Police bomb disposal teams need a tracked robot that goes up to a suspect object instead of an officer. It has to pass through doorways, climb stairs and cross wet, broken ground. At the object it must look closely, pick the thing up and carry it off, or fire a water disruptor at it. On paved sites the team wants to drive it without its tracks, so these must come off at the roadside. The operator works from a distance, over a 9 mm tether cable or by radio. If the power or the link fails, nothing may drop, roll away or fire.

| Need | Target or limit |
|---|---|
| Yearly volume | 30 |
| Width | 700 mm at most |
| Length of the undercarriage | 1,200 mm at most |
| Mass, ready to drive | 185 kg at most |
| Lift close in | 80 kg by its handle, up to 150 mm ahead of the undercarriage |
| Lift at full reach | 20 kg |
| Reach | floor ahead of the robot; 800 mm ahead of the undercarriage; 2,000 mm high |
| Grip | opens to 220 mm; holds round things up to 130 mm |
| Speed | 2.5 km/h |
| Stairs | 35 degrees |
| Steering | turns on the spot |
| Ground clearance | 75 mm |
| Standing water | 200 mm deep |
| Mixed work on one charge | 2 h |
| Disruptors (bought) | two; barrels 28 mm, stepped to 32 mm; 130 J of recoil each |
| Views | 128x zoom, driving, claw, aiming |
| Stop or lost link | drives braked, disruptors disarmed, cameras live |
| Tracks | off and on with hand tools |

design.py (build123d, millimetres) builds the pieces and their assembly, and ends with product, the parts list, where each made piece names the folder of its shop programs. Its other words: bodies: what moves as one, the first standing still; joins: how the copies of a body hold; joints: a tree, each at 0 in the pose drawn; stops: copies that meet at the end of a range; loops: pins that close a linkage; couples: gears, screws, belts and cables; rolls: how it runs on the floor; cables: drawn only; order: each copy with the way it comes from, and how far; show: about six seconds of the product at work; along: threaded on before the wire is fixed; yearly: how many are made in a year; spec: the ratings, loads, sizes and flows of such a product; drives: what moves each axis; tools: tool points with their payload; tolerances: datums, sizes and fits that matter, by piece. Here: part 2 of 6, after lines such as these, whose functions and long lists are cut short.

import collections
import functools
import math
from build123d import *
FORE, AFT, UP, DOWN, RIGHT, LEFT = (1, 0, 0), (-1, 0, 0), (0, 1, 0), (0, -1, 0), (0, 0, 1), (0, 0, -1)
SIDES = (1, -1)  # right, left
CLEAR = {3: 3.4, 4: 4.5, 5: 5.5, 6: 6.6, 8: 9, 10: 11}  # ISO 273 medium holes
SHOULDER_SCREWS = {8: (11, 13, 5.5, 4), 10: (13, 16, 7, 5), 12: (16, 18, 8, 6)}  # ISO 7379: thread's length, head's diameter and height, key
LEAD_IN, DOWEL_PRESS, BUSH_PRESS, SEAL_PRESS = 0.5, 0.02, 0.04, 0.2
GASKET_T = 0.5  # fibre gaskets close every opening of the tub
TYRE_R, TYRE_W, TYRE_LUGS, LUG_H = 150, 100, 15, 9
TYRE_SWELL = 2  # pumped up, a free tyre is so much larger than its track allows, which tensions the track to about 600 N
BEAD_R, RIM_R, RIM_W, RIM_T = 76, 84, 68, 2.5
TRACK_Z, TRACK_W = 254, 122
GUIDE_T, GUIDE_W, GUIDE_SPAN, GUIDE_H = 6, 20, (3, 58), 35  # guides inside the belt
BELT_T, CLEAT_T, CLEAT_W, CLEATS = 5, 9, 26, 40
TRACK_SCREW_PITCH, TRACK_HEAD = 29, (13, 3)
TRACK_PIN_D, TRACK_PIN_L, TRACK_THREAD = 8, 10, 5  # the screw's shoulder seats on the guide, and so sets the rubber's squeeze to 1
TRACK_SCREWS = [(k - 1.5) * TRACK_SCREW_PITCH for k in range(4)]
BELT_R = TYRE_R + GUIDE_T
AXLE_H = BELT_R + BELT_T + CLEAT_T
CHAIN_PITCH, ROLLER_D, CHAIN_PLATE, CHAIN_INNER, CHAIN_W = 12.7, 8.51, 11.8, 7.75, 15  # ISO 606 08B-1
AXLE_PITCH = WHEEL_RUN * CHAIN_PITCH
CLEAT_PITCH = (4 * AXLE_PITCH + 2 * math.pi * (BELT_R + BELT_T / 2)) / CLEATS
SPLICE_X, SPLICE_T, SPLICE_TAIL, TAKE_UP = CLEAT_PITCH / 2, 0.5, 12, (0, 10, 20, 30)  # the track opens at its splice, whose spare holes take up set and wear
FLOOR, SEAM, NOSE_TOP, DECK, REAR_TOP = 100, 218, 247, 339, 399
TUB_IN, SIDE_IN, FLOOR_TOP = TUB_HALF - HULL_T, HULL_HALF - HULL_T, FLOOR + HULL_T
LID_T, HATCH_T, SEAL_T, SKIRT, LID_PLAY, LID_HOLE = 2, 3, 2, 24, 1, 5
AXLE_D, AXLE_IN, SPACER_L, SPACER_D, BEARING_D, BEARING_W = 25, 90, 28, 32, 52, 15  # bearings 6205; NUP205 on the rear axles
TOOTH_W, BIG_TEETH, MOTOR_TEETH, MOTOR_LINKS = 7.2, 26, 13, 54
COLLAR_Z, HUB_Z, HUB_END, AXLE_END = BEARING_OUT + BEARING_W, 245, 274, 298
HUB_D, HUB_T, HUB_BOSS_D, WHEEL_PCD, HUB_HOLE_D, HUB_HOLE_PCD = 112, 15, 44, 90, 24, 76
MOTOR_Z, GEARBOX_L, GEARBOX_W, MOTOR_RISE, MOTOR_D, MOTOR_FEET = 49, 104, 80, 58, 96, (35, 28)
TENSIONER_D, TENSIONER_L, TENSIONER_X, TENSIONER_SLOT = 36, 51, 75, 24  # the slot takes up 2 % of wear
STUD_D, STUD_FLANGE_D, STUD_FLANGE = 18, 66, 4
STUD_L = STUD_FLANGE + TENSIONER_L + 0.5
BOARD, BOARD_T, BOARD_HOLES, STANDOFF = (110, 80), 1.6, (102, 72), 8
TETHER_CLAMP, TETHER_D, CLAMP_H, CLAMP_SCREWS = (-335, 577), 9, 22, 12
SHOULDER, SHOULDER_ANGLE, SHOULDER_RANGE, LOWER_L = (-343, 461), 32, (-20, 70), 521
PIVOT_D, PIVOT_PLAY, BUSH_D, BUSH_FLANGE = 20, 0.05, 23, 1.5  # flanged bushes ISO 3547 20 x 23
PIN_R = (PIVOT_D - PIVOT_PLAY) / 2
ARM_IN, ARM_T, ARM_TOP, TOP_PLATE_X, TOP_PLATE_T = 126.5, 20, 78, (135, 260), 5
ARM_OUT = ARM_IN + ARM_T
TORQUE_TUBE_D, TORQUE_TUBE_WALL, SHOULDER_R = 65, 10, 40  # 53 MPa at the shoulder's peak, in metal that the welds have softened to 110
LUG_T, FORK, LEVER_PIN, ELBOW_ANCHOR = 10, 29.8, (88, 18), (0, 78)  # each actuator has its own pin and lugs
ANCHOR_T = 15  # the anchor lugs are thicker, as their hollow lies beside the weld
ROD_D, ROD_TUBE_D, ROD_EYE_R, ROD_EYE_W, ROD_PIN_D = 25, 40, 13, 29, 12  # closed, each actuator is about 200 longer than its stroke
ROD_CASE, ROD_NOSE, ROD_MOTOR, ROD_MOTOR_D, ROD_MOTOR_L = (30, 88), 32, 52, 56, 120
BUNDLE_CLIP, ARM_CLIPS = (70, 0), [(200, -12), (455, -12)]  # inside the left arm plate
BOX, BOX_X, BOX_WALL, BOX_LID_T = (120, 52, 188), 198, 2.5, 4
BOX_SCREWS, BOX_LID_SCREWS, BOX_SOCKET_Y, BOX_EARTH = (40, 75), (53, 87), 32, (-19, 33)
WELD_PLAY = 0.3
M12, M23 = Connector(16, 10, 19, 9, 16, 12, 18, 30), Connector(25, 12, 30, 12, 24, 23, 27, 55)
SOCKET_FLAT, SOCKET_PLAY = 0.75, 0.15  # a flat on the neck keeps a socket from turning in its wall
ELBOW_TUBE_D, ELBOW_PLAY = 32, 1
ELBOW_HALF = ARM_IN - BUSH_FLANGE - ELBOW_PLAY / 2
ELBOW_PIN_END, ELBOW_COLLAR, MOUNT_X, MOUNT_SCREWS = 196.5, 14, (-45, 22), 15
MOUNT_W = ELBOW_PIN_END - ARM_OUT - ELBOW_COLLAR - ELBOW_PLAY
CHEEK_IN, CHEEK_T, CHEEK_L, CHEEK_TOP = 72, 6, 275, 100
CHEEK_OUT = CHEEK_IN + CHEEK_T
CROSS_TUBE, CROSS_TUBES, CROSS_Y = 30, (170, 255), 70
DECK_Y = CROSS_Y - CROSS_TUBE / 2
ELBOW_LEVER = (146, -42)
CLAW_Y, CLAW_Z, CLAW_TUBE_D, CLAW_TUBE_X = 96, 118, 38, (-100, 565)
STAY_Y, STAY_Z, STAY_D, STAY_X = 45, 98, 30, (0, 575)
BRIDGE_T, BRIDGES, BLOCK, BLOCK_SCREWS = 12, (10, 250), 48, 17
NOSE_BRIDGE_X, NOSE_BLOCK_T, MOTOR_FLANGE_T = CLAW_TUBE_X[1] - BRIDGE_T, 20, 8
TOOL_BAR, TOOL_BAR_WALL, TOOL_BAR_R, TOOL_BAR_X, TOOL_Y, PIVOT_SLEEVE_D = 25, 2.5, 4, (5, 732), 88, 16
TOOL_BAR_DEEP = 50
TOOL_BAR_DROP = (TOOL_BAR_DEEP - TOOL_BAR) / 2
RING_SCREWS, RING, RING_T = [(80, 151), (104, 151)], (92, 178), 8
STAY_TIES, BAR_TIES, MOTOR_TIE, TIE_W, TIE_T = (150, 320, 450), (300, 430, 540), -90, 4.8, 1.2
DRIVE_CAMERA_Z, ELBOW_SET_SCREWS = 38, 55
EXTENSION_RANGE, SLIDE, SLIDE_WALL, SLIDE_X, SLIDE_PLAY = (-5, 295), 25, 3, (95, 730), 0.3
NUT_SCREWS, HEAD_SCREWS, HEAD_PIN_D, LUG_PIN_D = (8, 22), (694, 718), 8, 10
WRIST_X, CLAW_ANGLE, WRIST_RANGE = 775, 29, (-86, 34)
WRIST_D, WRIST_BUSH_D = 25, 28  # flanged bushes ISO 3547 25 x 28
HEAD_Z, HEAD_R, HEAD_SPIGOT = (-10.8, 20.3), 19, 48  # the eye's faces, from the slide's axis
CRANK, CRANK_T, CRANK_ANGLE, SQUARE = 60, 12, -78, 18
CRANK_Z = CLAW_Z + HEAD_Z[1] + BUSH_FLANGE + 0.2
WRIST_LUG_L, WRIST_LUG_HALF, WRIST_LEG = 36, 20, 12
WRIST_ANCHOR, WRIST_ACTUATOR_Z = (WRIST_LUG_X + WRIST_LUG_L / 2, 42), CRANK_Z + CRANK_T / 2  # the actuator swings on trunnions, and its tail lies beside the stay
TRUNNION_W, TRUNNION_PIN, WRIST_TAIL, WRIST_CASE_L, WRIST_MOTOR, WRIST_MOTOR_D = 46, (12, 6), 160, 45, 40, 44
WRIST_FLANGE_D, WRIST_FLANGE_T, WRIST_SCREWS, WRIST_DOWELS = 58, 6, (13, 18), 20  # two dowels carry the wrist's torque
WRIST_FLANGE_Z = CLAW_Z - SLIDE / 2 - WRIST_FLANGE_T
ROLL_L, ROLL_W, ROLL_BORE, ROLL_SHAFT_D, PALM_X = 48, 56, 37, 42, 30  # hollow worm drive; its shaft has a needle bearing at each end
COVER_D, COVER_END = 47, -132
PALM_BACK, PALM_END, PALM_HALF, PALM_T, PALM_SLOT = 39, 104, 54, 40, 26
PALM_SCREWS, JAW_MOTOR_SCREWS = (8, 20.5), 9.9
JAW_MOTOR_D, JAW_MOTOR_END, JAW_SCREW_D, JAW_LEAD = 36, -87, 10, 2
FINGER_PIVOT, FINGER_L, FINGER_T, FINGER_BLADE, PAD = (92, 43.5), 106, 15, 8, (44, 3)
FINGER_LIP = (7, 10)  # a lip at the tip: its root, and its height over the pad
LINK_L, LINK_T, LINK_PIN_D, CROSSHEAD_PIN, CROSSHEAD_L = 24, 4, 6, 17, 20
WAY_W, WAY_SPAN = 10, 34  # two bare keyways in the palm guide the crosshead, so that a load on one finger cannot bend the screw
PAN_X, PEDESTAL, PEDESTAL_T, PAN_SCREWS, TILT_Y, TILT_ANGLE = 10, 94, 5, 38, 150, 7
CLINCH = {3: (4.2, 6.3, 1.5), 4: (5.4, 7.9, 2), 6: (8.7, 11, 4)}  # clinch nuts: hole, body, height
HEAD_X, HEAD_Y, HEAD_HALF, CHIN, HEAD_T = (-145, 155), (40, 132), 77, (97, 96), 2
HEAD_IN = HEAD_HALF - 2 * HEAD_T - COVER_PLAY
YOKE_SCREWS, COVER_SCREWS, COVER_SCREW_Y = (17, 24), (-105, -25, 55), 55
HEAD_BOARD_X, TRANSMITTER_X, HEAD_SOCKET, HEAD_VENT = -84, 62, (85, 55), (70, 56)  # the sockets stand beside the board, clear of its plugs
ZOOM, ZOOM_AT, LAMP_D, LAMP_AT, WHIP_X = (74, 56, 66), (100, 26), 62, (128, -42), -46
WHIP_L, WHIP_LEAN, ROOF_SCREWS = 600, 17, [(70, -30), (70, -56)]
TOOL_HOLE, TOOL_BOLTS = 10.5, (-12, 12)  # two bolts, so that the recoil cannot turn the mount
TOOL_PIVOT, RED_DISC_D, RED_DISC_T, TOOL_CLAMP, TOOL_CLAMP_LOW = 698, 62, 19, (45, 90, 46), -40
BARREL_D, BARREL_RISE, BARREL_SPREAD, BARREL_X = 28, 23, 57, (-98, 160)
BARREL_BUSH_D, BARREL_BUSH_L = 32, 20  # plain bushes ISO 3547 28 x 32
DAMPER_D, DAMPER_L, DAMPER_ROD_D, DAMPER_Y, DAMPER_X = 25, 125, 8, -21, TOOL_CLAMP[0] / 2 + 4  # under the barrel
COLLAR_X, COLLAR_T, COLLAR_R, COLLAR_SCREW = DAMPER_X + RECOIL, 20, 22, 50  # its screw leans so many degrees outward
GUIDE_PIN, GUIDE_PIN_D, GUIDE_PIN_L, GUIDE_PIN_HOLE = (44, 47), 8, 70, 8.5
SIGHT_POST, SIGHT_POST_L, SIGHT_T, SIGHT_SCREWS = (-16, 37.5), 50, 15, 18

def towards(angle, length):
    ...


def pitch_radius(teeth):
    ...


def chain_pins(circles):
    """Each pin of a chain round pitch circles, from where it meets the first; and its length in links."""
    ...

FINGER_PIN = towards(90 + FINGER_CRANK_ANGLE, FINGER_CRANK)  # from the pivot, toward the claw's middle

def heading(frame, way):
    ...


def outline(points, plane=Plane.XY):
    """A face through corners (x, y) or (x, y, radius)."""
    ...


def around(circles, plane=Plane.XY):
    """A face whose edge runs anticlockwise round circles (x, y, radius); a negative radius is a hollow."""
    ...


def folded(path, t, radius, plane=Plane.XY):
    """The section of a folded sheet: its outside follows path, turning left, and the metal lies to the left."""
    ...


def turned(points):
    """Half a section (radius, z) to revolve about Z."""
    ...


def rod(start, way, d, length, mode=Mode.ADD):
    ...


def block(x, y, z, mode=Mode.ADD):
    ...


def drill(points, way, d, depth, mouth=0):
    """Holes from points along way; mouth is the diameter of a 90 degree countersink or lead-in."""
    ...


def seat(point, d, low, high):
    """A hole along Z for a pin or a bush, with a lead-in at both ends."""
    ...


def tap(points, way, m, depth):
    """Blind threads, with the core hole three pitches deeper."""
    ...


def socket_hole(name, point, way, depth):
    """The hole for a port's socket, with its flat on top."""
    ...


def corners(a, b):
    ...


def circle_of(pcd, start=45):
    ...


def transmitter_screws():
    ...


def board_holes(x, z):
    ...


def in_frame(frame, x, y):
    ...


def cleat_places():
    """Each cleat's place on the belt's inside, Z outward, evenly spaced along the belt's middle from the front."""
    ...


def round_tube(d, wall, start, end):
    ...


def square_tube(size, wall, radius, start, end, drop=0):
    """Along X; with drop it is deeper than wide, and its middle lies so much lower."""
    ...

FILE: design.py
def make_keyed_spacer():  # in place of a sprocket on the front axles
    with BuildPart() as spacer:
        Cylinder(20, SPACER_L, align=(Align.CENTER, Align.CENTER, Align.MIN))
        drill([(0, 0)], RIGHT, AXLE_D + 0.2, SPACER_L)
        block((-4.1, 4.1), (0, AXLE_D / 2 + 3.3), (0, SPACER_L), Mode.SUBTRACT)
    return spacer.part


def make_hub():
    bore, face = AXLE_D / 2, HUB_Z + HUB_T
    with BuildPart() as hub:
        revolve(turned([(bore + LEAD_IN, HUB_Z), (HUB_D / 2, HUB_Z), (HUB_D / 2, face), (HUB_BOSS_D / 2, face), (HUB_BOSS_D / 2, HUB_END - 1), (HUB_BOSS_D / 2 - 1, HUB_END), (bore, HUB_END), (bore, HUB_Z + LEAD_IN)]), Axis.Z)
        block((-4, 4), (0, bore + 3.3), (HUB_Z, HUB_END), Mode.SUBTRACT)  # keyway DIN 6885
        drill([(*p, HUB_Z) for p in circle_of(WHEEL_PCD)], RIGHT, 10, HUB_T)
        drill([(*p, HUB_Z) for p in circle_of(HUB_HOLE_PCD, 0)], RIGHT, HUB_HOLE_D, HUB_T)  # they lighten it
    return hub.part


def make_tensioner():
    with BuildPart() as roller:
        Cylinder(TENSIONER_D / 2, TENSIONER_L, align=(Align.CENTER, Align.CENTER, Align.MIN))
        drill([(0, 0)], RIGHT, STUD_D + 0.3, TENSIONER_L)
    return roller.part


def make_tensioner_stud():
    """The roller turns on it; its flange covers the slot in the hull, and it is set and clamped from outside."""
    r = STUD_D / 2
    with BuildPart() as stud:
        revolve(turned([(0, 0), (STUD_FLANGE_D / 2, 0), (STUD_FLANGE_D / 2, STUD_FLANGE), (r, STUD_FLANGE), (r, STUD_L - LEAD_IN), (r - LEAD_IN, STUD_L), (0, STUD_L)]), Axis.Z)
        tap([(0, 0, 0)], RIGHT, 10, 20)
        tap([(0, 0, STUD_L)], LEFT, 8, 16)
    return stud.part


def make_tensioner_gasket():
    return round_tube(STUD_FLANGE_D, (STUD_FLANGE_D - CLEAR[10]) / 2, 0, GASKET_T)


def make_track_belt():
    with BuildPart() as belt:
        with BuildSketch():
            SlotCenterToCenter(2 * AXLE_PITCH, 2 * (BELT_R + BELT_T))
            SlotCenterToCenter(2 * AXLE_PITCH, 2 * BELT_R, mode=Mode.SUBTRACT)
        extrude(amount=TRACK_W / 2, both=True)
        block((SPLICE_X - TAKE_UP[-1] / 2, SPLICE_X + TAKE_UP[-1] / 2), (0, 2 * BELT_R), (-TRACK_W, TRACK_W), Mode.SUBTRACT)
        with Locations(*[place * Pos(x, 0, BELT_T / 2) for place in cleat_places() for x in TRACK_SCREWS]):
            Cylinder(TRACK_PIN_D / 2 + 0.1, BELT_T + 2, mode=Mode.SUBTRACT)
    return belt.part


def make_track_splice():
    """It lies under two cleats at each end of the belt; the front end's eight screws go in one of four rows of holes."""
    rows = [-k * CLEAT_PITCH for k in (0.5, 1.5)] + [k * CLEAT_PITCH - step for k in (0.5, 1.5) for step in TAKE_UP]
    with BuildPart() as splice:
        with BuildSketch():
            RectangleRounded(3 * CLEAT_PITCH + 2 * SPLICE_TAIL, TRACK_W - 8, 8)
        extrude(amount=SPLICE_T)
        drill([(x, y) for x in rows for y in TRACK_SCREWS], RIGHT, TRACK_PIN_D + 0.3, SPLICE_T)
    return splice.part


def make_cleat():
    """The screws' heads are sunk, so that the rubber meets the ground."""
    with BuildPart() as cleat:
        with BuildSketch():
            RectangleRounded(TRACK_W, CLEAT_W, 3)
        extrude(amount=CLEAT_T, taper=5)
        for d, depth in ((TRACK_PIN_D + 0.2, CLEAT_T), (TRACK_HEAD[0] + 0.4, TRACK_HEAD[1])):
            drill([(x, 0, CLEAT_T) for x in TRACK_SCREWS], LEFT, d, depth)
    return cleat.part


def make_track_guide():
    """A length of angle, its corner at the origin."""
    length = GUIDE_SPAN[1] - GUIDE_SPAN[0]
    with BuildPart() as guide:
        extrude(outline([(0, 0), (length, 0), (length, GUIDE_T), (GUIDE_T, GUIDE_T), (GUIDE_T, GUIDE_H), (0, GUIDE_H)], Plane.XZ), GUIDE_W / 2, both=True)
        drill([(GUIDE_SPAN[1] - x, 0) for x in TRACK_SCREWS[2:]], RIGHT, 6, GUIDE_T)
    return guide.part


# Lower arm


def make_arm_plate():
    with BuildPart() as plate:
        extrude(around([(0, 0, SHOULDER_R), (LOWER_L, 0, 22), (TOP_PLATE_X[1] + 2, ARM_TOP - 20, 20), (TOP_PLATE_X[0] - 50, ARM_TOP - 40, 40)]), ARM_T, dir=RIGHT)
        extrude(around([(285, 23, 21), (420, 8, 7)]), ARM_T, dir=RIGHT, mode=Mode.SUBTRACT)
        drill([LEVER_PIN], RIGHT, 22, ARM_T)  # the shoulder actuator's pin goes in through it
        drill([BUNDLE_CLIP] + ARM_CLIPS, RIGHT, 5, ARM_T)
        for x in (0, LOWER_L):
            seat((x, 0), BUSH_D, 0, ARM_T)
    return plate.part


def make_torque_tube():
    return round_tube(TORQUE_TUBE_D, TORQUE_TUBE_WALL, -ARM_IN, ARM_IN)


def make_lever_lug():
    with BuildPart() as lug:
        extrude(around([(0, 0, SHOULDER_R), (*LEVER_PIN, 15)]), LUG_T, dir=RIGHT)
        drill([(0, 0)], RIGHT, TORQUE_TUBE_D + WELD_PLAY, LUG_T)
        seat(LEVER_PIN, ROD_PIN_D, 0, LUG_T)
    return lug.part


def make_anchor_lug():
    """Its front is hollow, for the elbow actuator's gear case."""
    with BuildPart() as lug:
        extrude(around([(0, 0, SHOULDER_R), (23, 46, -10), (*ELBOW_ANCHOR, 15), (-22, 40, 20)]), ANCHOR_T, dir=RIGHT)
        drill([(0, 0)], RIGHT, TORQUE_TUBE_D + WELD_PLAY, ANCHOR_T)
        seat(ELBOW_ANCHOR, ROD_PIN_D, 0, ANCHOR_T)
    return lug.part


def make_top_plate():
    with BuildPart() as plate:
        block(TOP_PLATE_X, (0, TOP_PLATE_T), (6 - ARM_OUT, ARM_OUT - 6))
        drill([(BOX_X + a, 0, b) for a, b in corners(*BOX_SCREWS)], UP, 5, TOP_PLATE_T)
        with BuildSketch(Plane.XZ):  # a window under the junction box
            with Locations((BOX_X, 0)):
                RectangleRounded(2 * BOX_SCREWS[0] - 20, 2 * BOX_SCREWS[1], 12)
        extrude(amount=-TOP_PLATE_T, mode=Mode.SUBTRACT)
    return plate.part


def pivot_pin(start, end):
    r = PIN_R
    with BuildPart() as pin:
        revolve(turned([(0, start), (r - 1, start), (r, start + 1), (r, end - 1), (r - 1, end), (0, end)]), Axis.Z)
        tap([(0, 0, start)], RIGHT, 10, 22)
        tap([(0, 0, end)], LEFT, 10, 22)
    return pin.part


def make_shoulder_pin():
    return pivot_pin(-SIDE_IN, SIDE_IN)


def make_elbow_pin():
    return pivot_pin(-ARM_OUT - ELBOW_PLAY, ELBOW_PIN_END)


def make_elbow_collar():
    with BuildPart() as collar:
        Cylinder(15, ELBOW_COLLAR, align=(Align.CENTER, Align.CENTER, Align.MIN))
        drill([(0, 0)], RIGHT, PIVOT_D + 0.2, ELBOW_COLLAR)
    return collar.part


def make_camera_mount():
    with BuildPart() as mount:
        block(MOUNT_X, (-20, 20), (0, MOUNT_W))
        drill([(0, 0)], RIGHT, PIVOT_D, MOUNT_W, PIVOT_D + 2 * LEAD_IN)
        drill([(0, 20, MOUNT_W / 2)], DOWN, 8, 20)
        tap([(MOUNT_X[1], s * MOUNT_SCREWS, MOUNT_W / 2) for s in SIDES], AFT, 4, 10)
    return mount.part


# Upper arm


def make_elbow_tube():
    with BuildPart() as tube:
        Cylinder(ELBOW_TUBE_D / 2, 2 * ELBOW_HALF)
        for s in SIDES:
            drill([(0, 0, s * ELBOW_HALF)], (0, 0, -s), PIVOT_D, ELBOW_HALF, PIVOT_D + 2 * LEAD_IN)
        drill([(-ELBOW_TUBE_D / 2, 0, s * ELBOW_SET_SCREWS) for s in SIDES], FORE, 6, ELBOW_TUBE_D / 2)
    return tube.part


def make_cheek():
    with BuildPart() as cheek:
        extrude(around([(0, 0, 25), (CHEEK_L - 8, 38, 8), (CHEEK_L - 4, CHEEK_TOP - 4, 4), (8, CHEEK_TOP - 8, 8)]), CHEEK_T, dir=RIGHT)
        extrude(around([(56, 34, 22), (128, 38, 16)]), CHEEK_T, dir=RIGHT, mode=Mode.SUBTRACT)
        drill([(0, 0)], RIGHT, ELBOW_TUBE_D + WELD_PLAY, CHEEK_T)
    return cheek.part


def make_elbow_lug():
    with BuildPart() as lug:
        extrude(around([(0, 0, 25), (*ELBOW_LEVER, 15), (CROSS_TUBES[0] + 13, DECK_Y - 2, 2), (PAN_X - PEDESTAL / 2 + 6, DECK_Y - 2, 2)]), LUG_T, dir=RIGHT)
        extrude(around([(52, 14, 22), (128, -4, 15), (142, 24, 14)]), LUG_T, dir=RIGHT, mode=Mode.SUBTRACT)
        drill([(0, 0)], RIGHT, ELBOW_TUBE_D + WELD_PLAY, LUG_T)
        seat(ELBOW_LEVER, ROD_PIN_D, 0, LUG_T)
    return lug.part


def make_cross_tube():
    with BuildPart() as tube:
        add(square_tube(CROSS_TUBE, 2, 4, -CHEEK_IN, CHEEK_IN))
        drill([(x, CROSS_TUBE / 2, 0) for x in (-DRIVE_CAMERA_Z, DRIVE_CAMERA_Z)], DOWN, CLEAR[6], CROSS_TUBE)
    return tube.part


def make_pedestal():
    with BuildPart() as plate:
        with BuildSketch(Plane.XZ):
            RectangleRounded(PEDESTAL, PEDESTAL, 8)
        extrude(amount=-PEDESTAL_T)
        drill([(a, 0, b) for a, b in corners(PAN_SCREWS, PAN_SCREWS)], UP, 5, PEDESTAL_T)
        drill([(0, 0, 0)], UP, 22, PEDESTAL_T)  # the pan unit's cable and its plug pass
    return plate.part


def block_screws(x):
    return [(x, CLAW_Y + a, CLAW_Z + b) for a, b in corners(BLOCK_SCREWS, BLOCK_SCREWS)]


def bridge(outer_corners):
    """A plate that joins the claw tube and the stay."""
    low, top = STAY_Y - 21, CLAW_Y + BLOCK / 2
    with BuildPart() as plate:
        extrude(outline([(low, CHEEK_OUT, 1), (CHEEK_TOP - 6, CHEEK_OUT, 3), (top, CLAW_Z - BLOCK / 2, 3), *outer_corners(low, top)], Plane.YZ), BRIDGE_T, dir=FORE)
        drill([(0, CLAW_Y, CLAW_Z)], FORE, CLAW_TUBE_D + WELD_PLAY, BRIDGE_T)
        drill([(0, STAY_Y, STAY_Z)], FORE, STAY_D + WELD_PLAY, BRIDGE_T)
    return plate.part


def make_bridge():
    out = CLAW_Z + BLOCK / 2
    return bridge(lambda low, top: [(top, out, 3), (top - BLOCK, out, 10), (low, out - 10, 8)])


def make_nose_bridge():
    """It has an ear for the barrel clamp; under that the wrist actuator slides past."""
    ear, notch = RING_SCREWS[0][1] + 7, STAY_Z + 21
    with BuildPart() as plate:
        add(bridge(lambda low, top: [(top, ear, 8), (top - BLOCK, ear, 5), (top - BLOCK, notch, 8), (low, notch, 10)]))
        drill(block_screws(0) + [(0, *p) for p in RING_SCREWS], FORE, 5, BRIDGE_T)
    return plate.part


def make_motor_flange():
    with BuildPart() as flange:
        with BuildSketch(Plane.YZ):
            with Locations((CLAW_Y, CLAW_Z)):
                RectangleRounded(BLOCK + 10, BLOCK, 3)
                Circle((CLAW_TUBE_D + WELD_PLAY) / 2, mode=Mode.SUBTRACT)
        extrude(amount=MOTOR_FLANGE_T)
        drill(block_screws(0), FORE, 5, MOTOR_FLANGE_T)
    return flange.part


def make_claw_tube():
    return round_tube(CLAW_TUBE_D, 2, *CLAW_TUBE_X)


def make_stay():
    return round_tube(STAY_D, 2, *STAY_X)


def make_tool_bar():
    with BuildPart() as bar:
        add(square_tube(TOOL_BAR, TOOL_BAR_WALL, TOOL_BAR_R, *TOOL_BAR_X, TOOL_BAR_DROP))
        drill([(TOOL_PIVOT + x, 0, TOOL_BAR / 2) for x in TOOL_BOLTS], LEFT, PIVOT_SLEEVE_D + WELD_PLAY, TOOL_BAR)
    return bar.part


def make_pivot_sleeve():
    """It keeps a bolt from crushing the tool bar; its ends are bevelled for welds that are dressed flush."""
    bore, r, half = TOOL_HOLE / 2, PIVOT_SLEEVE_D / 2, TOOL_BAR / 2
    with BuildPart() as sleeve:
        revolve(turned([(bore, -half), (r - 1.5, -half), (r, 1.5 - half), (r, half - 1.5), (r - 1.5, half), (bore, half)]), Axis.Z)
    return sleeve.part


def make_barrel_clamp():
    with BuildPart() as clamp:
        extrude(around([(*RING_SCREWS[0], 7), (*RING_SCREWS[1], 7), (*RING, 20)], Plane.YZ), RING_T, dir=FORE)
        drill([(0, *RING)], FORE, 24, RING_T)
        drill([(0, *p) for p in RING_SCREWS], FORE, CLEAR[5], RING_T)
        drill([(RING_T / 2, RING[0] + 20, RING[1])], DOWN, 5, 20)
    return clamp.part


# Slide and wrist


def make_slide_tube():
    with BuildPart() as tube:
        add(square_tube(SLIDE, SLIDE_WALL, 4, *SLIDE_X))
        drill([(SLIDE_X[0] + x, 0, SLIDE / 2) for x in NUT_SCREWS], LEFT, CLEAR[4], SLIDE)
        drill([(WRIST_ANCHOR[0], 0, SLIDE / 2)], LEFT, LUG_PIN_D, SLIDE)
        drill([(x, SLIDE / 2, 0) for x in HEAD_SCREWS], DOWN, HEAD_PIN_D, SLIDE)
    return tube.part


def make_nose_block():
    with BuildPart() as nose:
        with BuildSketch():
            RectangleRounded(BLOCK, BLOCK, 3)
            RectangleRounded(SLIDE + SLIDE_PLAY, SLIDE + SLIDE_PLAY, 4, mode=Mode.SUBTRACT)
        extrude(amount=NOSE_BLOCK_T)
        places = [(*p, NOSE_BLOCK_T) for p in corners(BLOCK_SCREWS, BLOCK_SCREWS)]
        drill(places, LEFT, CLEAR[5], NOSE_BLOCK_T)
        drill(places, LEFT, 9.5, 6)
    return nose.part


def make_wrist_head():
    neck, spigot = SLIDE_X[1] - WRIST_X, SLIDE - 2 * SLIDE_WALL - 0.2
    x, y = towards(math.degrees(math.atan2(SLIDE / 2, neck) - math.acos(HEAD_R / math.hypot(SLIDE / 2, neck))), HEAD_R)
    with BuildPart() as head:
        with BuildSketch(Plane.XY.offset(HEAD_Z[0])):
            with BuildLine():
                Polyline((x, y), (neck, SLIDE / 2), (neck, -SLIDE / 2), (x, -y))
                ThreePointArc((x, -y), (HEAD_R, 0), (x, y))
            make_face()
        extrude(amount=HEAD_Z[1] - HEAD_Z[0], dir=RIGHT)
        with BuildSketch(Plane.YZ.offset(neck)):
            RectangleRounded(spigot, spigot, 2)
        extrude(amount=-HEAD_SPIGOT)
        seat((0, 0), WRIST_BUSH_D, *HEAD_Z)
        drill([(x - WRIST_X, spigot / 2, 0) for x in HEAD_SCREWS], DOWN, HEAD_PIN_D, spigot)
    return head.part


def make_wrist_lug():
    """A collar on the slide, with a fork for the wrist actuator's trunnions; the slide's axis is X."""
    half, y, z = WRIST_LUG_HALF, WRIST_ANCHOR[1] - CLAW_Y, WRIST_ACTUATOR_Z - CLAW_Z
    near, far = [z + s * (TRUNNION_W / 2 + 0.2) for s in (-1, 1)]
    low, roof, shelf, out = y - 14, y + 22, y + 38, far + WRIST_LEG
    with BuildPart() as lug:
        extrude(outline([(low, -half, 4), (half, -half, 6), (half, half, 6), (shelf, half, 7), (shelf, out, 10), (low, out, 3), (low, far, 2), (roof, far, 8), (roof, near, 8), (low, near, 2)], Plane.YZ), WRIST_LUG_L, dir=FORE)
        with BuildSketch(Plane.YZ):
            RectangleRounded(SLIDE + SLIDE_PLAY, SLIDE + SLIDE_PLAY, 4)
        extrude(amount=WRIST_LUG_L, mode=Mode.SUBTRACT)
        seat((WRIST_LUG_L / 2, 0), LUG_PIN_D, -half, half)
        drill([(WRIST_LUG_L / 2, y, out)], LEFT, 16, out + half)
    return lug.part


def make_wrist_shaft():
    r, back, end = (WRIST_D - PIVOT_PLAY) / 2, WRIST_FLANGE_Z + WRIST_FLANGE_T, CRANK_Z + CRANK_T - 0.3
    with BuildPart() as shaft:
        revolve(turned([(0, WRIST_FLANGE_Z), (WRIST_FLANGE_D / 2, WRIST_FLANGE_Z), (WRIST_FLANGE_D / 2, back), (r, back), (r, end - 2), (SQUARE / 2 - 1, end), (0, end)]), Axis.Z)
        with BuildSketch(Plane.XY.offset(CRANK_Z)):  # the square that drives the crank
            Circle(WRIST_D)
            Rectangle(SQUARE - 0.05, SQUARE - 0.05, mode=Mode.SUBTRACT)
        extrude(amount=CRANK_T, mode=Mode.SUBTRACT)
        tap([(0, 0, end)], LEFT, 8, 18)
        drill([(*p, back) for p in corners(*WRIST_SCREWS)], LEFT, CLEAR[5], WRIST_FLANGE_T, 11.3)
        drill([(0, s * WRIST_DOWELS, back) for s in SIDES], LEFT, 8 - DOWEL_PRESS, WRIST_FLANGE_T)
    return shaft.part


def make_crank():
    """One flank is hollow, for the rod's clevis when the claw is raised."""
    along = Rot(0, 0, CRANK_ANGLE)
    pin = in_frame(along, CRANK, 0)
    with BuildPart() as crank:
        extrude(around([(0, 0, HEAD_R), (*in_frame(along, 26, -19.5), -12), (*pin, 11)]), CRANK_T, dir=RIGHT)
        block((-SQUARE / 2, SQUARE / 2), (-SQUARE / 2, SQUARE / 2), (0, CRANK_T), Mode.SUBTRACT)
        seat(pin, ROD_PIN_D + PIVOT_PLAY, 0, CRANK_T)
    return crank.part


# Claw


def make_motor_cover():
    """Drawn along Z, from its mouth on the roll drive to the slip ring."""
    r, length = COVER_D / 2, -COVER_END - ROLL_L / 2
    with BuildPart() as cover:
        revolve(turned([(r - 2.5, 0), (r, 0), (r, length - 6, 4), (13, length), (8.1, length), (8.1, length - 5), (r - 6, length - 5), (r - 2.5, length - 9)]), Axis.Z)
        for z in (30, 70):
            revolve(turned([(r - 0.6, z), (r + 1, z), (r + 1, z + 1.2), (r - 0.6, z + 1.2)]), Axis.Z, mode=Mode.SUBTRACT)
        drill([(r, 0, 5)], AFT, CLEAR[3], COVER_D)
    return cover.part


def make_slip_ring_driver():
    r = JAW_MOTOR_D / 2
    with BuildPart() as cap:
        revolve(turned([(r, -8), (r + 1.5, -8), (r + 1.5, 8), (4, 8), (4, 4), (r - 2, 4), (r - 2, 0), (r, 0)]), Axis.Z)
        drill([(11, 0, 8), (-11, 0, 8)], LEFT, 7, 4)
    return cap.part


def make_palm():
    """In the plane of the fingers: X along the claw, Y across it."""
    with BuildPart() as palm:
        extrude(outline([(PALM_X, -30, 3), (66, -PALM_HALF, 10), (PALM_END, -PALM_HALF, 8), (PALM_END, PALM_HALF, 8), (66, PALM_HALF, 10), (PALM_X, 30, 3)]), PALM_T / 2, both=True)
        block((PALM_BACK, PALM_END), (-PALM_HALF, PALM_HALF), (-PALM_SLOT / 2, PALM_SLOT / 2), Mode.SUBTRACT)
        block((PALM_X, PALM_END), (-WAY_W / 2, WAY_W / 2), (-WAY_SPAN / 2, WAY_SPAN / 2), Mode.SUBTRACT)
        drill([(FINGER_PIVOT[0], s * FINGER_PIVOT[1], PALM_T / 2) for s in SIDES], LEFT, 8 - DOWEL_PRESS, PALM_T)
        drill([(PALM_X, 0, 0)], FORE, 22, PALM_BACK - PALM_X)
        drill([(PALM_X, b, a) for a, b in corners(*PALM_SCREWS)], FORE, CLEAR[4], PALM_BACK - PALM_X)
        drill([(PALM_X, *p) for p in corners(JAW_MOTOR_SCREWS, JAW_MOTOR_SCREWS)], FORE, CLEAR[3], PALM_BACK - PALM_X)
    return palm.part


def make_crosshead():
    half = CROSSHEAD_L / 2
    with BuildPart() as crosshead:
        arm, shoe = (CROSSHEAD_PIN + 7, FINGER_T / 2), (WAY_W / 2 - 0.05, WAY_SPAN / 2 - 0.05)  # the shoes slide in the palm's keyways
        quarter = [arm, (shoe[0], arm[1], 3), shoe]
        side = quarter + [(-p[0], *p[1:]) for p in quarter[::-1]]
        extrude(outline(side + [(-p[0], -p[1], *p[2:]) for p in side], Plane.YZ), half, both=True)
        drill([(half, 0, 0)], AFT, JAW_SCREW_D, CROSSHEAD_L)
        drill([(0, s * CROSSHEAD_PIN, FINGER_T / 2) for s in SIDES], LEFT, LINK_PIN_D + 0.05, FINGER_T)
    return crosshead.part


def make_jaw_link():
    with BuildPart() as link:
        with BuildSketch():
            with Locations((LINK_L / 2, 0)):
                SlotCenterToCenter(LINK_L, 12)
        extrude(amount=LINK_T)
        drill([(0, 0), (LINK_L, 0)], RIGHT, LINK_PIN_D - DOWEL_PRESS, LINK_T)
    return link.part


def make_finger():
    """The pivot is the origin; the blade runs along X and grips toward +Y. Its lip closes behind a handle, or past the middle of a round thing."""
    half, root = FINGER_BLADE / 2, FINGER_L - FINGER_LIP[0]
    lip = [(FINGER_L - 5, 5 - half, 5), (root + 1.5, half + PAD[1] + FINGER_LIP[1] - 1.5, 1.5), (root - 2, half + 2, -2)]
    with BuildPart() as finger:
        extrude(around([(0, 0, 10.5), (24, -half - 20, -20), *lip, (20, half + 14, -14), (*FINGER_PIN, 6.5)]), FINGER_T / 2, both=True)
        drill([(0, 0, FINGER_T / 2)], LEFT, 8.05, FINGER_T)
        drill([(*FINGER_PIN, FINGER_T / 2)], LEFT, LINK_PIN_D + 0.05, FINGER_T)
    return finger.part


def make_finger_spacer():
    length = (PALM_SLOT - FINGER_T) / 2 - 0.1
    with BuildPart() as spacer:
        Cylinder(8, length, align=(Align.CENTER, Align.CENTER, Align.MIN))
        drill([(0, 0)], RIGHT, 8.2, length)
    return spacer.part


def make_finger_pad():
    with BuildPart() as pad:
        with BuildSketch():
            RectangleRounded(PAD[0], FINGER_T, 2)
        extrude(amount=PAD[1])
    return pad.part


# Camera head


def tray_profile():
    """From the top of the back wall, round the floor and the chin, to the top of the front wall."""
    (back, front), (floor, top) = HEAD_X, HEAD_Y
    return [(back, top - HEAD_T - SEAL_T), (back, floor), (CHIN[0], floor), (front, CHIN[1]), (front, top - HEAD_T - SEAL_T)]


def make_camera_tray():
    back, floor = HEAD_X[0], HEAD_Y[0]
    with BuildPart() as tray:
        extrude(folded(tray_profile(), HEAD_T, HEAD_T), HEAD_IN, both=True)
        drill([(a, floor, b) for a, b in corners(*YOKE_SCREWS)], UP, CLEAR[5], HEAD_T)
        drill([(x, floor, z) for x, z in board_holes(HEAD_BOARD_X, 0)], UP, CLINCH[3][0], HEAD_T)
        drill([(x, floor, z) for x, z in transmitter_screws()], UP, CLINCH[4][0], HEAD_T)
        drill([(HEAD_VENT[0], floor, HEAD_VENT[1])], UP, 12.3, HEAD_T)
        for name, s in zip(HEAD_PORTS, SIDES):
            socket_hole(name, (back, HEAD_SOCKET[0], s * HEAD_SOCKET[1]), FORE, HEAD_T)
    return tray.part


def make_tray_side():
    """Two of them, welded on, close the tray to a tub with one flat rim for the cover's seal."""
    first, *bends, end = tray_profile()
    with BuildPart() as side:
        extrude(outline([first, *[(*p, 2 * HEAD_T) for p in bends], end]), HEAD_T, dir=RIGHT)
        drill([(x, COVER_SCREW_Y) for x in COVER_SCREWS], RIGHT, CLINCH[4][0], HEAD_T)
    return side.part


def top_screws():
    """Two screws each for the zoom camera and the lamp, as (x, z)."""
    return [(ZOOM_AT[0] + s * 22, ZOOM_AT[1]) for s in SIDES] + [(LAMP_AT[0] + s * 9, LAMP_AT[1]) for s in SIDES]

def make_camera_cover():
    (back, front), (floor, top) = HEAD_X, HEAD_Y
    with BuildPart() as cover:
        extrude(folded([(floor, -HEAD_HALF), (top, -HEAD_HALF), (top, HEAD_HALF), (floor, HEAD_HALF)], HEAD_T, HEAD_T, Plane.YZ.offset(back)), front - back, dir=FORE)
        extrude(outline([(CHIN[0], floor), (front, floor), (front, CHIN[1])]), HEAD_HALF, both=True, mode=Mode.SUBTRACT)
        drill([(x, COVER_SCREW_Y, HEAD_HALF) for x in COVER_SCREWS], LEFT, CLEAR[4] + 0.5, 2 * HEAD_HALF)
        drill([(x, top, z) for x, z in top_screws()], DOWN, CLEAR[5], HEAD_T)
        drill([(WHIP_X, top, 0)], DOWN, CLEAR[6], HEAD_T)
        drill([(x, top, z) for x, z in ROOF_SCREWS], DOWN, CLINCH[4][0], HEAD_T)  # for a second lamp
        drill([(ZOOM_AT[0], top, ZOOM_AT[1]), (LAMP_AT[0], top, LAMP_AT[1])], DOWN, 7, HEAD_T)  # leads of camera and lamp, whose feet are bedded in sealant
    return cover.part


# Disruptor mount


def make_red_disc():
    r = RED_DISC_D / 2
    with BuildPart() as disc:
        revolve(turned([(0, 0), (r - 2, 0), (r, 2), (r, RED_DISC_T - 2), (r - 2, RED_DISC_T), (0, RED_DISC_T)]), Axis.Z)
        drill([(x, 0) for x in TOOL_BOLTS], RIGHT, TOOL_HOLE, RED_DISC_T)
    return disc.part


def make_tool_clamp():
    """Z runs outward from the red disc, along the bolts; the barrel slides in it, and the damper is screwed through it."""
    length, height, width = TOOL_CLAMP
    inner = TOOL_BAR / 2 + RED_DISC_T
    barrel = BARREL_SPREAD - inner
    with BuildPart() as clamp:
        block((-length / 2, length / 2), (TOOL_CLAMP_LOW, TOOL_CLAMP_LOW + height), (0, width))
        drill([(length / 2, DAMPER_Y, barrel)], AFT, DAMPER_D, length)  # M25 x 1.5
        drill([(x, 0) for x in TOOL_BOLTS], RIGHT, TOOL_HOLE, width)
        for s in SIDES:
            drill([(s * length / 2, BARREL_RISE, barrel)], (-s, 0, 0), BARREL_BUSH_D, length, BARREL_BUSH_D + 2 * LEAD_IN)
            tap([(s * length / 2, y, z - inner) for y, z in (SIGHT_POST, GUIDE_PIN)], (-s, 0, 0), 6, 13)
    return clamp.part


def make_recoil_collar():
    """It sits against the barrel's step; its foot is screwed to the damper's rod, and its ear runs on the guide pin."""
    ear = (GUIDE_PIN[0] - BARREL_RISE, GUIDE_PIN[1] - BARREL_SPREAD)
    with BuildPart() as collar:
        extrude(around([(*ear, 8), (0, 0, COLLAR_R), (DAMPER_Y - BARREL_RISE, 0, 8), (0, 0, COLLAR_R)], Plane.YZ), COLLAR_T / 2, both=True)
        drill([(COLLAR_T / 2, 0, 0)], AFT, BARREL_D, COLLAR_T, BARREL_D + 2 * LEAD_IN)
        drill([(COLLAR_T / 2, *ear)], AFT, GUIDE_PIN_HOLE, COLLAR_T)
        drill([(COLLAR_T / 2, DAMPER_Y - BARREL_RISE, 0)], AFT, CLEAR[4], COLLAR_T)
        drill([(0, *towards(COLLAR_SCREW, COLLAR_R))], (0, *towards(COLLAR_SCREW, -1)), 6, COLLAR_R)
    return collar.part


def make_sight_bar():
    """It stands on two posts from the clamps, between the collars and out of their way."""
    y, z = SIGHT_POST[0] - BARREL_RISE, SIGHT_POST[1]
    with BuildPart() as bar:
        extrude(around([(6, -22, 5), (6, 22, 5), (y, z, 6.5), (-26, 12, -8), (-26, -12, -8), (y, -z, 6.5)], Plane.YZ), SIGHT_T, dir=FORE)
        drill([(0, y, s * z) for s in SIDES], FORE, CLEAR[6], SIGHT_T)
        drill([(0, 0, s * SIGHT_SCREWS) for s in SIDES], FORE, CLEAR[5], SIGHT_T)
    return bar.part


def make_node_board():
    with BuildPart() as board:
        with BuildSketch():
            RectangleRounded(*BOARD, 2)
            with GridLocations(*BOARD_HOLES, 2, 2):
                Circle(1.6, mode=Mode.SUBTRACT)
        extrude(amount=BOARD_T)
    return board.part


# Bought fasteners and small parts


def shank(m, length):
    return [(0, -length), (0.4 * m, -length), (m / 2, 0.1 * m - length), (m / 2, 0)]


def socket(across, top, depth):
    extrude(hexagon(across, top), -depth, mode=Mode.SUBTRACT)


def hexagon(across, z):
    with BuildSketch(Plane.XY.offset(z)) as sketch:
        RegularPolygon(across / 2, 6, major_radius=False)
    return sketch.sketch


@functools.cache
def make_cap_screw(m, length):  # ISO 4762
    r, key = {3: (2.75, 2.5), 4: (3.5, 3), 5: (4.25, 4), 6: (5, 5), 8: (6.5, 6), 10: (8, 8)}[m]
    with BuildPart() as screw:
        revolve(turned(shank(m, length) + [(r, 0), (r, 0.9 * m), (r - 0.1 * m, m), (0, m)]), Axis.Z)
        socket(key, m, 0.55 * m)
    return screw.part


@functools.cache
def make_button_screw(m, length):  # ISO 7380
    r, key = {3: (2.85, 2), 4: (3.8, 2.5), 5: (4.75, 3), 6: (5.25, 4), 8: (7, 5), 10: (8.75, 6)}[m]
    top = 0.55 * m
    with BuildPart() as screw:
        revolve(turned(shank(m, length) + [(r, 0), (r, 0.15 * top), (0.85 * r, 0.5 * top), (0.62 * key, top), (0, top)]), Axis.Z)
        socket(key, top, 0.35 * m)
    return screw.part


@functools.cache
def make_countersunk_screw(m, length):  # ISO 10642
    with BuildPart() as screw:
        revolve(turned(shank(m, length)[:-1] + [(m / 2, -0.62 * m), (1.12 * m, 0), (0, 0)]), Axis.Z)
        socket(0.6 * m, 0, 0.4 * m)
    return screw.part


@functools.cache
def make_hexagon_bolt(m, length):  # ISO 4017
    with BuildPart() as bolt:
        revolve(turned(shank(m, length) + [(0, 0)]), Axis.Z)
        extrude(hexagon({8: 13, 10: 16}[m], 0), {8: 5.3, 10: 6.4}[m])
    return bolt.part


@functools.cache
def make_set_screw(m, length):  # ISO 4026
    with BuildPart() as screw:
        revolve(turned(shank(m, length) + [(0, 0)]), Axis.Z)
        socket(m / 2, 0, 0.35 * m)
    return screw.part


@functools.cache
def make_shoulder_screw(d, length):  # ISO 7379
    m, (thread, head, high, key) = d - 2, SHOULDER_SCREWS[d]
    with BuildPart() as screw:
        revolve(turned(shank(m, thread) + [(d / 2 - 0.3, 0), (d / 2, 0.3), (d / 2, length), (head / 2, length), (head / 2, length + high), (0, length + high)]), Axis.Z)
        socket(key, length + high, 0.6 * high)
    return screw.part


def make_track_screw():
    """Z from the shoulder's seat."""
    r, top = TRACK_PIN_D / 2, TRACK_PIN_L + TRACK_HEAD[1]
    with BuildPart() as screw:
        revolve(turned(shank(6, TRACK_THREAD) + [(r, 0), (r, TRACK_PIN_L), (TRACK_HEAD[0] / 2, TRACK_PIN_L), (TRACK_HEAD[0] / 2, top), (0, top)]), Axis.Z)
        socket(4, top, 5)
    return screw.part


def make_pivot_screw():  # ISO 4028 M16 x 20
    """Z from the root of its dog point."""
    r, long = (TRUNNION_PIN[0] - PIVOT_PLAY) / 2, TRUNNION_PIN[1] + 2
    with BuildPart() as screw:
        revolve(turned([(0, -long), (r - LEAD_IN, -long), (r, LEAD_IN - long), (r, 0), (8, 0), (8, 20 - long), (0, 20 - long)]), Axis.Z)
        socket(8, 20 - long, 6.4)
    return screw.part


@functools.cache
def make_lock_nut(m):  # ISO 7040
    across, body, top = {6: (10, 5.2, 7), 8: (13, 6.8, 9.2), 10: (16, 8.4, 11.4)}[m]
    with BuildPart() as nut:
        extrude(hexagon(across, 0), body)
        revolve(turned([(0, body), (0.47 * across, body), (0.4 * across, top), (0, top)]), Axis.Z)
        drill([(0, 0)], RIGHT, m, top)
    return nut.part


def make_hub_nut():  # DIN 6926 M16
    with BuildPart() as nut:
        revolve(turned([(0, 0), (17.25, 0), (17.25, 2.4), (12, 4.5), (11.3, 16), (9.8, 19.1), (0, 19.1)]), Axis.Z)
        extrude(hexagon(24, 0), 15)
        drill([(0, 0)], RIGHT, 16, 19.1)
    return nut.part


@functools.cache
def make_panel_nut(m, across, high):
    with BuildPart() as nut:
        extrude(hexagon(across, 0), high)
        drill([(0, 0)], RIGHT, m, high)
    return nut.part


@functools.cache
def make_ring(bore, outside, width):
    """Washers and the rings of bearings."""
    return round_tube(outside, (outside - bore) / 2, 0, width)


@functools.cache
def make_dowel(d, length):  # ISO 2338
    with BuildPart() as pin:
        Cylinder(d / 2, length, align=(Align.CENTER, Align.CENTER, Align.MIN))
        chamfer(pin.edges().filter_by(GeomType.CIRCLE), 0.1 * d)
    return pin.part


@functools.cache
def make_key(width, high, length):  # DIN 6885 A
    with BuildPart() as key:
        with BuildSketch():
            SlotOverall(length, width)
        extrude(amount=high)
    return key.part


@functools.cache
def make_bush(bore, outside, length):  # ISO 3547, flanged
    r, flange = (outside + BUSH_PRESS) / 2, bore / 2 + 5
    with BuildPart() as bush:
        revolve(turned([(bore / 2, BUSH_FLANGE - length), (r - 0.2, BUSH_FLANGE - length), (r, BUSH_FLANGE - length + 0.6), (r, 0), (flange, 0), (flange, BUSH_FLANGE), (bore / 2, BUSH_FLANGE)]), Axis.Z)
    return bush.part


def make_circlip():  # DIN 472 52 x 2
    with BuildPart() as ring:
        with BuildSketch():
            Circle(27.5)
            with Locations((0, -1)):
                Circle(23.8, mode=Mode.SUBTRACT)
            Rectangle(7.6, 30, align=(Align.CENTER, Align.MAX), mode=Mode.SUBTRACT)
        extrude(amount=2)
    return ring.part


def make_shaft_seal():  # DIN 3760 32 x 52 x 7
    r, outside = SPACER_D / 2, (BEARING_D + SEAL_PRESS) / 2
    with BuildPart() as seal:
        revolve(turned([(outside, 7), (r + 1.5, 7), (r + 1.5, 5), (r, 2), (r + 1.6, 0.4), (r + 2.8, 0.8), (r + 2.6, 5), (outside - 2.6, 5), (outside - 2.6, 0), (outside - 0.6, 0), (outside, 0.7)]), Axis.Z)
    return seal.part


def make_grommet(hole, panel):
    r = hole / 2
    with BuildPart() as grommet:
        revolve(turned([(r - 2.5, -2), (r - 0.2, -2), (r + 0.6, -0.6), (r + 0.6, 0), (r, 0), (r, panel), (r + 2, panel), (r + 2, panel + 1.5), (r - 2.5, panel + 1.5)]), Axis.Z)
    return grommet.part


def make_clinch_nut(m):
    hole, body, high = CLINCH[m]
    with BuildPart() as nut:
        revolve(turned([(m / 2, -0.9), (hole / 2, -0.9), (hole / 2, 0), (body / 2, 0), (body / 2, high), (m / 2, high)]), Axis.Z)
    return nut.part


def make_standoff(m, across, length, thread):
    with BuildPart() as standoff:
        extrude(hexagon(across, 0), length)
        rod((0, 0, 0), LEFT, m, thread)
        drill([(0, 0, length)], LEFT, m, 2 * m)
    return standoff.part


@functools.cache
def make_cable_socket(size):
    """Z outward from its flange, which has an O-ring; it goes in from inside, with its leads and their plugs already on it."""
    r, coupling = size.thread / 2, size.coupling / 2
    mouth = [(r - 0.9, size.neck), (r - 0.9, size.out), (coupling, size.out), (coupling, size.out - 9), (0, size.out - 9)] if size == M12 else [(coupling, size.neck), (coupling, size.out - 1), (coupling - 1, size.out), (0, size.out)]
    with BuildPart() as part:
        revolve(turned([(0, -size.inside), (r - 1, -size.inside), (r - 1, 0), (r, 0), (r, size.neck), *mouth]), Axis.Z)
        block((r - SOCKET_FLAT, r), (-r, r), (0, size.neck), Mode.SUBTRACT)
        extrude(hexagon(size.across, 0), -3.5)
    return part.part


@functools.cache
def make_cable_plug(size):
    """Z from the socket's mouth; the M12 is screwed into its socket, the M23 over it."""
    r, coupling = size.plug_d / 2, size.coupling / 2
    mouth = [(0, -8), (coupling - LEAD_IN, -8), (coupling, LEAD_IN - 8), (coupling, 0), (r, 0)] if size == M12 else [(0, 0), (coupling, 0), (coupling, -8), (r, -8)]
    with BuildPart() as plug:
        revolve(turned([*mouth, (r, 11), (r - 1.5, 12), (r - 1.5, size.plug_l - 10), (r - 3.5, size.plug_l), (0, size.plug_l)]), Axis.Z)
    return plug.part


def make_tube_plug(outside, inside, corner=0, deeper=0):
    with BuildPart() as plug:
        for size, length, radius in ((outside, 4, corner), (inside + 0.09, -12, corner - (outside - inside) / 2)):
            with BuildSketch():
                if corner:
                    RectangleRounded(size, size + deeper, radius)
                else:
                    Circle(size / 2)
            extrude(amount=length)
        chamfer(plug.faces().sort_by(Axis.Z)[-1].edges(), 1.2)
    return plug.part


def clip_eye(bore):
    """The middle of a P-clip's eye, beside its screw and above its face."""
    return bore / 2 + 8, bore / 2 + 1.5


def make_cable_clip(bore):
    """A P-clip on the face Z = 0, for a cable that runs along X beside its screw."""
    beside, above = clip_eye(bore)
    with BuildPart() as clip:
        with BuildSketch(Plane.YZ):
            with Locations((beside, above)):
                Circle(above)
            with Locations((beside / 2 - 3, 1)):
                Rectangle(beside + 6, 2)
            with Locations((beside, above)):
                Circle(bore / 2, mode=Mode.SUBTRACT)
        extrude(amount=6, both=True)
        drill([(0, 0)], RIGHT, CLEAR[5], 2)
    return clip.part


def cable_tie(circles):
    """Drawn closed round circles (y, z, radius), with its head at -Z."""
    with BuildPart() as tie:
        extrude(around([(y, z, r + TIE_T) for y, z, r in circles], Plane.YZ), TIE_W / 2, both=True)
        side = min(z - r for _, z, r in circles)
        block((-4, 4), (-3, 3), (side - 5, side))
        extrude(around(circles, Plane.YZ), TIE_W, both=True, mode=Mode.SUBTRACT)
    return tie.part


def make_round_tie(d, *across):
    """Round a tube, and the 6 mm cables under it."""
    return cable_tie([(0, 0, d / 2)] + [(-d / 2 - 3, z, 3) for z in across])


def make_square_tie():
    """Round the tool bar, and two 5 mm cables on it."""
    r = TOOL_BAR_R
    a, top, low = TOOL_BAR / 2 - r, TOOL_BAR / 2 + 2.5, TOOL_BAR / 2 - TOOL_BAR_DEEP + r
    return cable_tie([(low, -a, r), (a, -a, r), (top, -2.5, 2.5), (top, 2.5, 2.5), (a, a, r), (low, a, r)])


def make_tether_clamp():
    """Its two halves squeeze the tether, which runs along X."""
    with BuildPart() as clamp:
        block((-15, 15), (-19, 19), (0, CLAMP_H))
        fillet(clamp.edges().filter_by(Axis.Z), 4)
        drill([(15, 0, CLAMP_H / 2)], AFT, TETHER_D - 0.5, 30)
        drill([(0, s * CLAMP_SCREWS) for s in SIDES], RIGHT, CLEAR[6], CLAMP_H)
    return clamp.part


def make_lashing_ring():
    """It hangs flat under the saddle that its screw holds."""
    with BuildPart() as ring:
        with Locations((0, -27, 3)):
            Torus(17, 3)
        block((-10, 10), (-15, 10), (0, 8))
        drill([(0, 0)], RIGHT, CLEAR[8], 8)
    return ring.part


def make_clamping_lever():
    with BuildPart() as lever:
        revolve(turned(shank(5, 16) + [(5, 0), (5, 6), (6.5, 8), (6.5, 22), (0, 23)]), Axis.Z)
        rod((0, 0, 16), (1, 0, 0.36), 8, 45)
    return lever.part


# Bought running gear


def make_tyre():
    crown = TYRE_R + TYRE_SWELL
    tread, half = crown - LUG_H, TYRE_W / 2
    carcass = [(BEAD_R, -RIM_W / 2), (RIM_R + 1, -RIM_W / 2), (RIM_R + 14, -half, 14), (tread, -half, 24), (tread, half, 24), (RIM_R + 14, half, 14), (RIM_R + 1, RIM_W / 2), (BEAD_R, RIM_W / 2)]
    air = [(BEAD_R, RIM_W / 2 - 8), (RIM_R + 3, RIM_W / 2 - 8), (RIM_R + 17, half - 6, 10), (tread - 6, half - 6, 19), (tread - 6, 6 - half, 19), (RIM_R + 17, 6 - half, 10), (RIM_R + 3, 8 - RIM_W / 2), (BEAD_R, 8 - RIM_W / 2)]
    with BuildPart() as lugs:
        for s in SIDES:  # one chevron
            turn = Rot(0, 0, 90 / TYRE_LUGS * s)
            extrude(outline([(-22, -4 * s), (-8, -4 * s), (22, s * half), (8, s * half)], Plane((turn * Plane.YZ.offset(tread - 26).location))), 28 + LUG_H, dir=heading(turn, FORE))
        revolve(turned([(tread - 30, -half + 3), (crown, -half + 1, 18), (crown, half - 1, 18), (tread - 30, half - 3)]), Axis.Z, mode=Mode.INTERSECT)
    with BuildPart() as tyre:
        revolve(turned(carcass), Axis.Z)
        with PolarLocations(0, TYRE_LUGS):
            add(lugs.part)
        revolve(turned(air), Axis.Z, mode=Mode.SUBTRACT)
    return tyre.part


def make_rim():
    edge, well, disc = RIM_W / 2, BEAD_R - RIM_T, HUB_Z + HUB_T - TRACK_Z
    with BuildPart() as wheel:
        revolve(turned([(BEAD_R, -edge), (RIM_R, -edge), (RIM_R, -edge - 4, 2), (well, -edge - 4, 3), (well, disc + 12), (59, disc, 4), (HUB_BOSS_D / 2 + 0.2, disc), (HUB_BOSS_D / 2 + 0.2, disc + 3), (58, disc + 3, 4),
                        (well, disc + 16, 3), (well, edge + 4, 3), (RIM_R, edge + 4, 2), (RIM_R, edge), (BEAD_R, edge)]), Axis.Z)
        drill([(*p, disc) for p in circle_of(WHEEL_PCD)], RIGHT, CLEAR[10], 3)
    return wheel.part


def make_tyre_valve():
    with BuildPart() as valve:
        rod((BEAD_R - RIM_T, 0, 26), AFT, 8, 30)
    return valve.part


def make_chain(circles):
    band = lambda grow, z: around([(x, y, r + grow) for x, y, r in circles], Plane.XY.offset(z))
    with BuildPart() as chain:
        for z in (-CHAIN_W / 2, CHAIN_INNER / 2):  # the link plates, as two bands
            extrude(band(CHAIN_PLATE / 2, z), (CHAIN_W - CHAIN_INNER) / 2, dir=RIGHT)
            extrude(band(-CHAIN_PLATE / 2, z), (CHAIN_W - CHAIN_INNER) / 2, dir=RIGHT, mode=Mode.SUBTRACT)
        with Locations(*chain_pins(circles)[0]):
            Cylinder(ROLLER_D / 2, CHAIN_W + 2)
    return chain.part


def make_sprocket(teeth, bore, hub, gap):
    """Z from the hub's end; the keyway lies at +Y, and a tooth gap at the angle gap."""
    r, (key, key_top) = pitch_radius(teeth), {20: (6, 12.8), 25: (8, 15.8)}[bore]
    root = ROLLER_D / 2 + 0.1
    with BuildPart() as sprocket:
        with BuildSketch(Plane.XY.offset(SPACER_L - TOOTH_W)):
            Circle(r + 3)
            with PolarLocations(r, teeth, gap):
                Circle(root, mode=Mode.SUBTRACT)
                Polygon((-1.2, -root + 0.2), (4.5, -root - 2), (4.5, root + 2), (-1.2, root - 0.2), align=None, mode=Mode.SUBTRACT)
        extrude(amount=TOOTH_W)
        rod((0, 0, 0), RIGHT, hub, SPACER_L)
        drill([(0, 0)], RIGHT, bore, SPACER_L)
        block((-key / 2, key / 2), (0, key_top), (0, SPACER_L), Mode.SUBTRACT)
    return sprocket.part


def make_gearmotor():
    """The output's axis is Z; the motor lies above it and points aft."""
    half, foot = GEARBOX_L / 2, FLOOR - AXLE_H
    with BuildPart() as case:
        extrude(outline([(-half, foot), (half, foot), (half, 60, 20), (half - 26, MOTOR_RISE + 36, 12), (-half, MOTOR_RISE + 36)]), GEARBOX_W / 2, both=True)
        rod((-half, MOTOR_RISE, 0), AFT, MOTOR_D, 178)
        rod((-half - 178, MOTOR_RISE, 0), AFT, 78, 34)  # brake
        rod((-half - 212, MOTOR_RISE, 0), AFT, 40, 10)  # encoder
        drill([(0, 0, GEARBOX_W / 2)], LEFT, 20.1, GEARBOX_W)
        drill([(a, foot, b) for a, b in corners(*MOTOR_FEET)], UP, 8, 18)
    return case.part


def make_gearmotor_shaft():
    """Z from the robot's middle."""
    end = AXLE_IN + SPACER_L
    with BuildPart() as shaft:
        rod((0, 0, MOTOR_Z - GEARBOX_W / 2), RIGHT, 20, end - 0.5 - MOTOR_Z + GEARBOX_W / 2)
        rod((0, 0, MOTOR_Z + GEARBOX_W / 2 + 0.2), RIGHT, 26, AXLE_IN - MOTOR_Z - GEARBOX_W / 2 - 0.2)
        block((-3, 3), (6, 12.5), (AXLE_IN + 3, end - 3))  # its key
        drill([(0, 0, end - 0.5)], LEFT, 8, 20)
    return shaft.part


# Bought actuators


def make_actuator_case(closed, motor):
    """The rear pin is the origin and the rod runs along X; motor is where the motor's axis lies, as (y, z)."""
    (back, front), nose = ROD_CASE, closed - ROD_NOSE
    with BuildPart() as case:
        extrude(around([(0, 0, ROD_EYE_R), (back, 0, ROD_EYE_R)]), ROD_EYE_W / 2, both=True)
        chamfer(case.edges().group_by(Axis.Z)[0] + case.edges().group_by(Axis.Z)[-1], 1)
        gears = extrude(around([(0, 0, 27), (*motor, ROD_MOTOR_D / 2 + 1)], Plane.YZ.offset(back)), front - back, dir=FORE, mode=Mode.PRIVATE)
        add(gears.fillet(3, gears.edges().group_by(Axis.X)[0] + gears.edges().group_by(Axis.X)[-1]))
        rod((front, 0, 0), FORE, ROD_TUBE_D, nose - front)
        rod((nose, 0, 0), AFT, ROD_TUBE_D + 3, 14)
        rod((front - 3, *motor), FORE, ROD_MOTOR_D, ROD_MOTOR_L + 3)
        drill([(nose, 0, 0)], AFT, ROD_D + 0.2, nose - front)
        seat((0, 0), ROD_PIN_D + 0.1, -ROD_EYE_W / 2, ROD_EYE_W / 2)
    return case.part


def make_actuator_rod(closed):
    """Its eye is the origin."""
    with BuildPart() as part:
        Cylinder(ROD_EYE_R, ROD_EYE_W)
        chamfer(part.edges().filter_by(GeomType.CIRCLE), 1)
        rod((-7, 0, 0), AFT, ROD_D, closed - ROD_CASE[1] - 8)
        seat((0, 0), ROD_PIN_D + 0.1, -ROD_EYE_W / 2, ROD_EYE_W / 2)
    return part.part
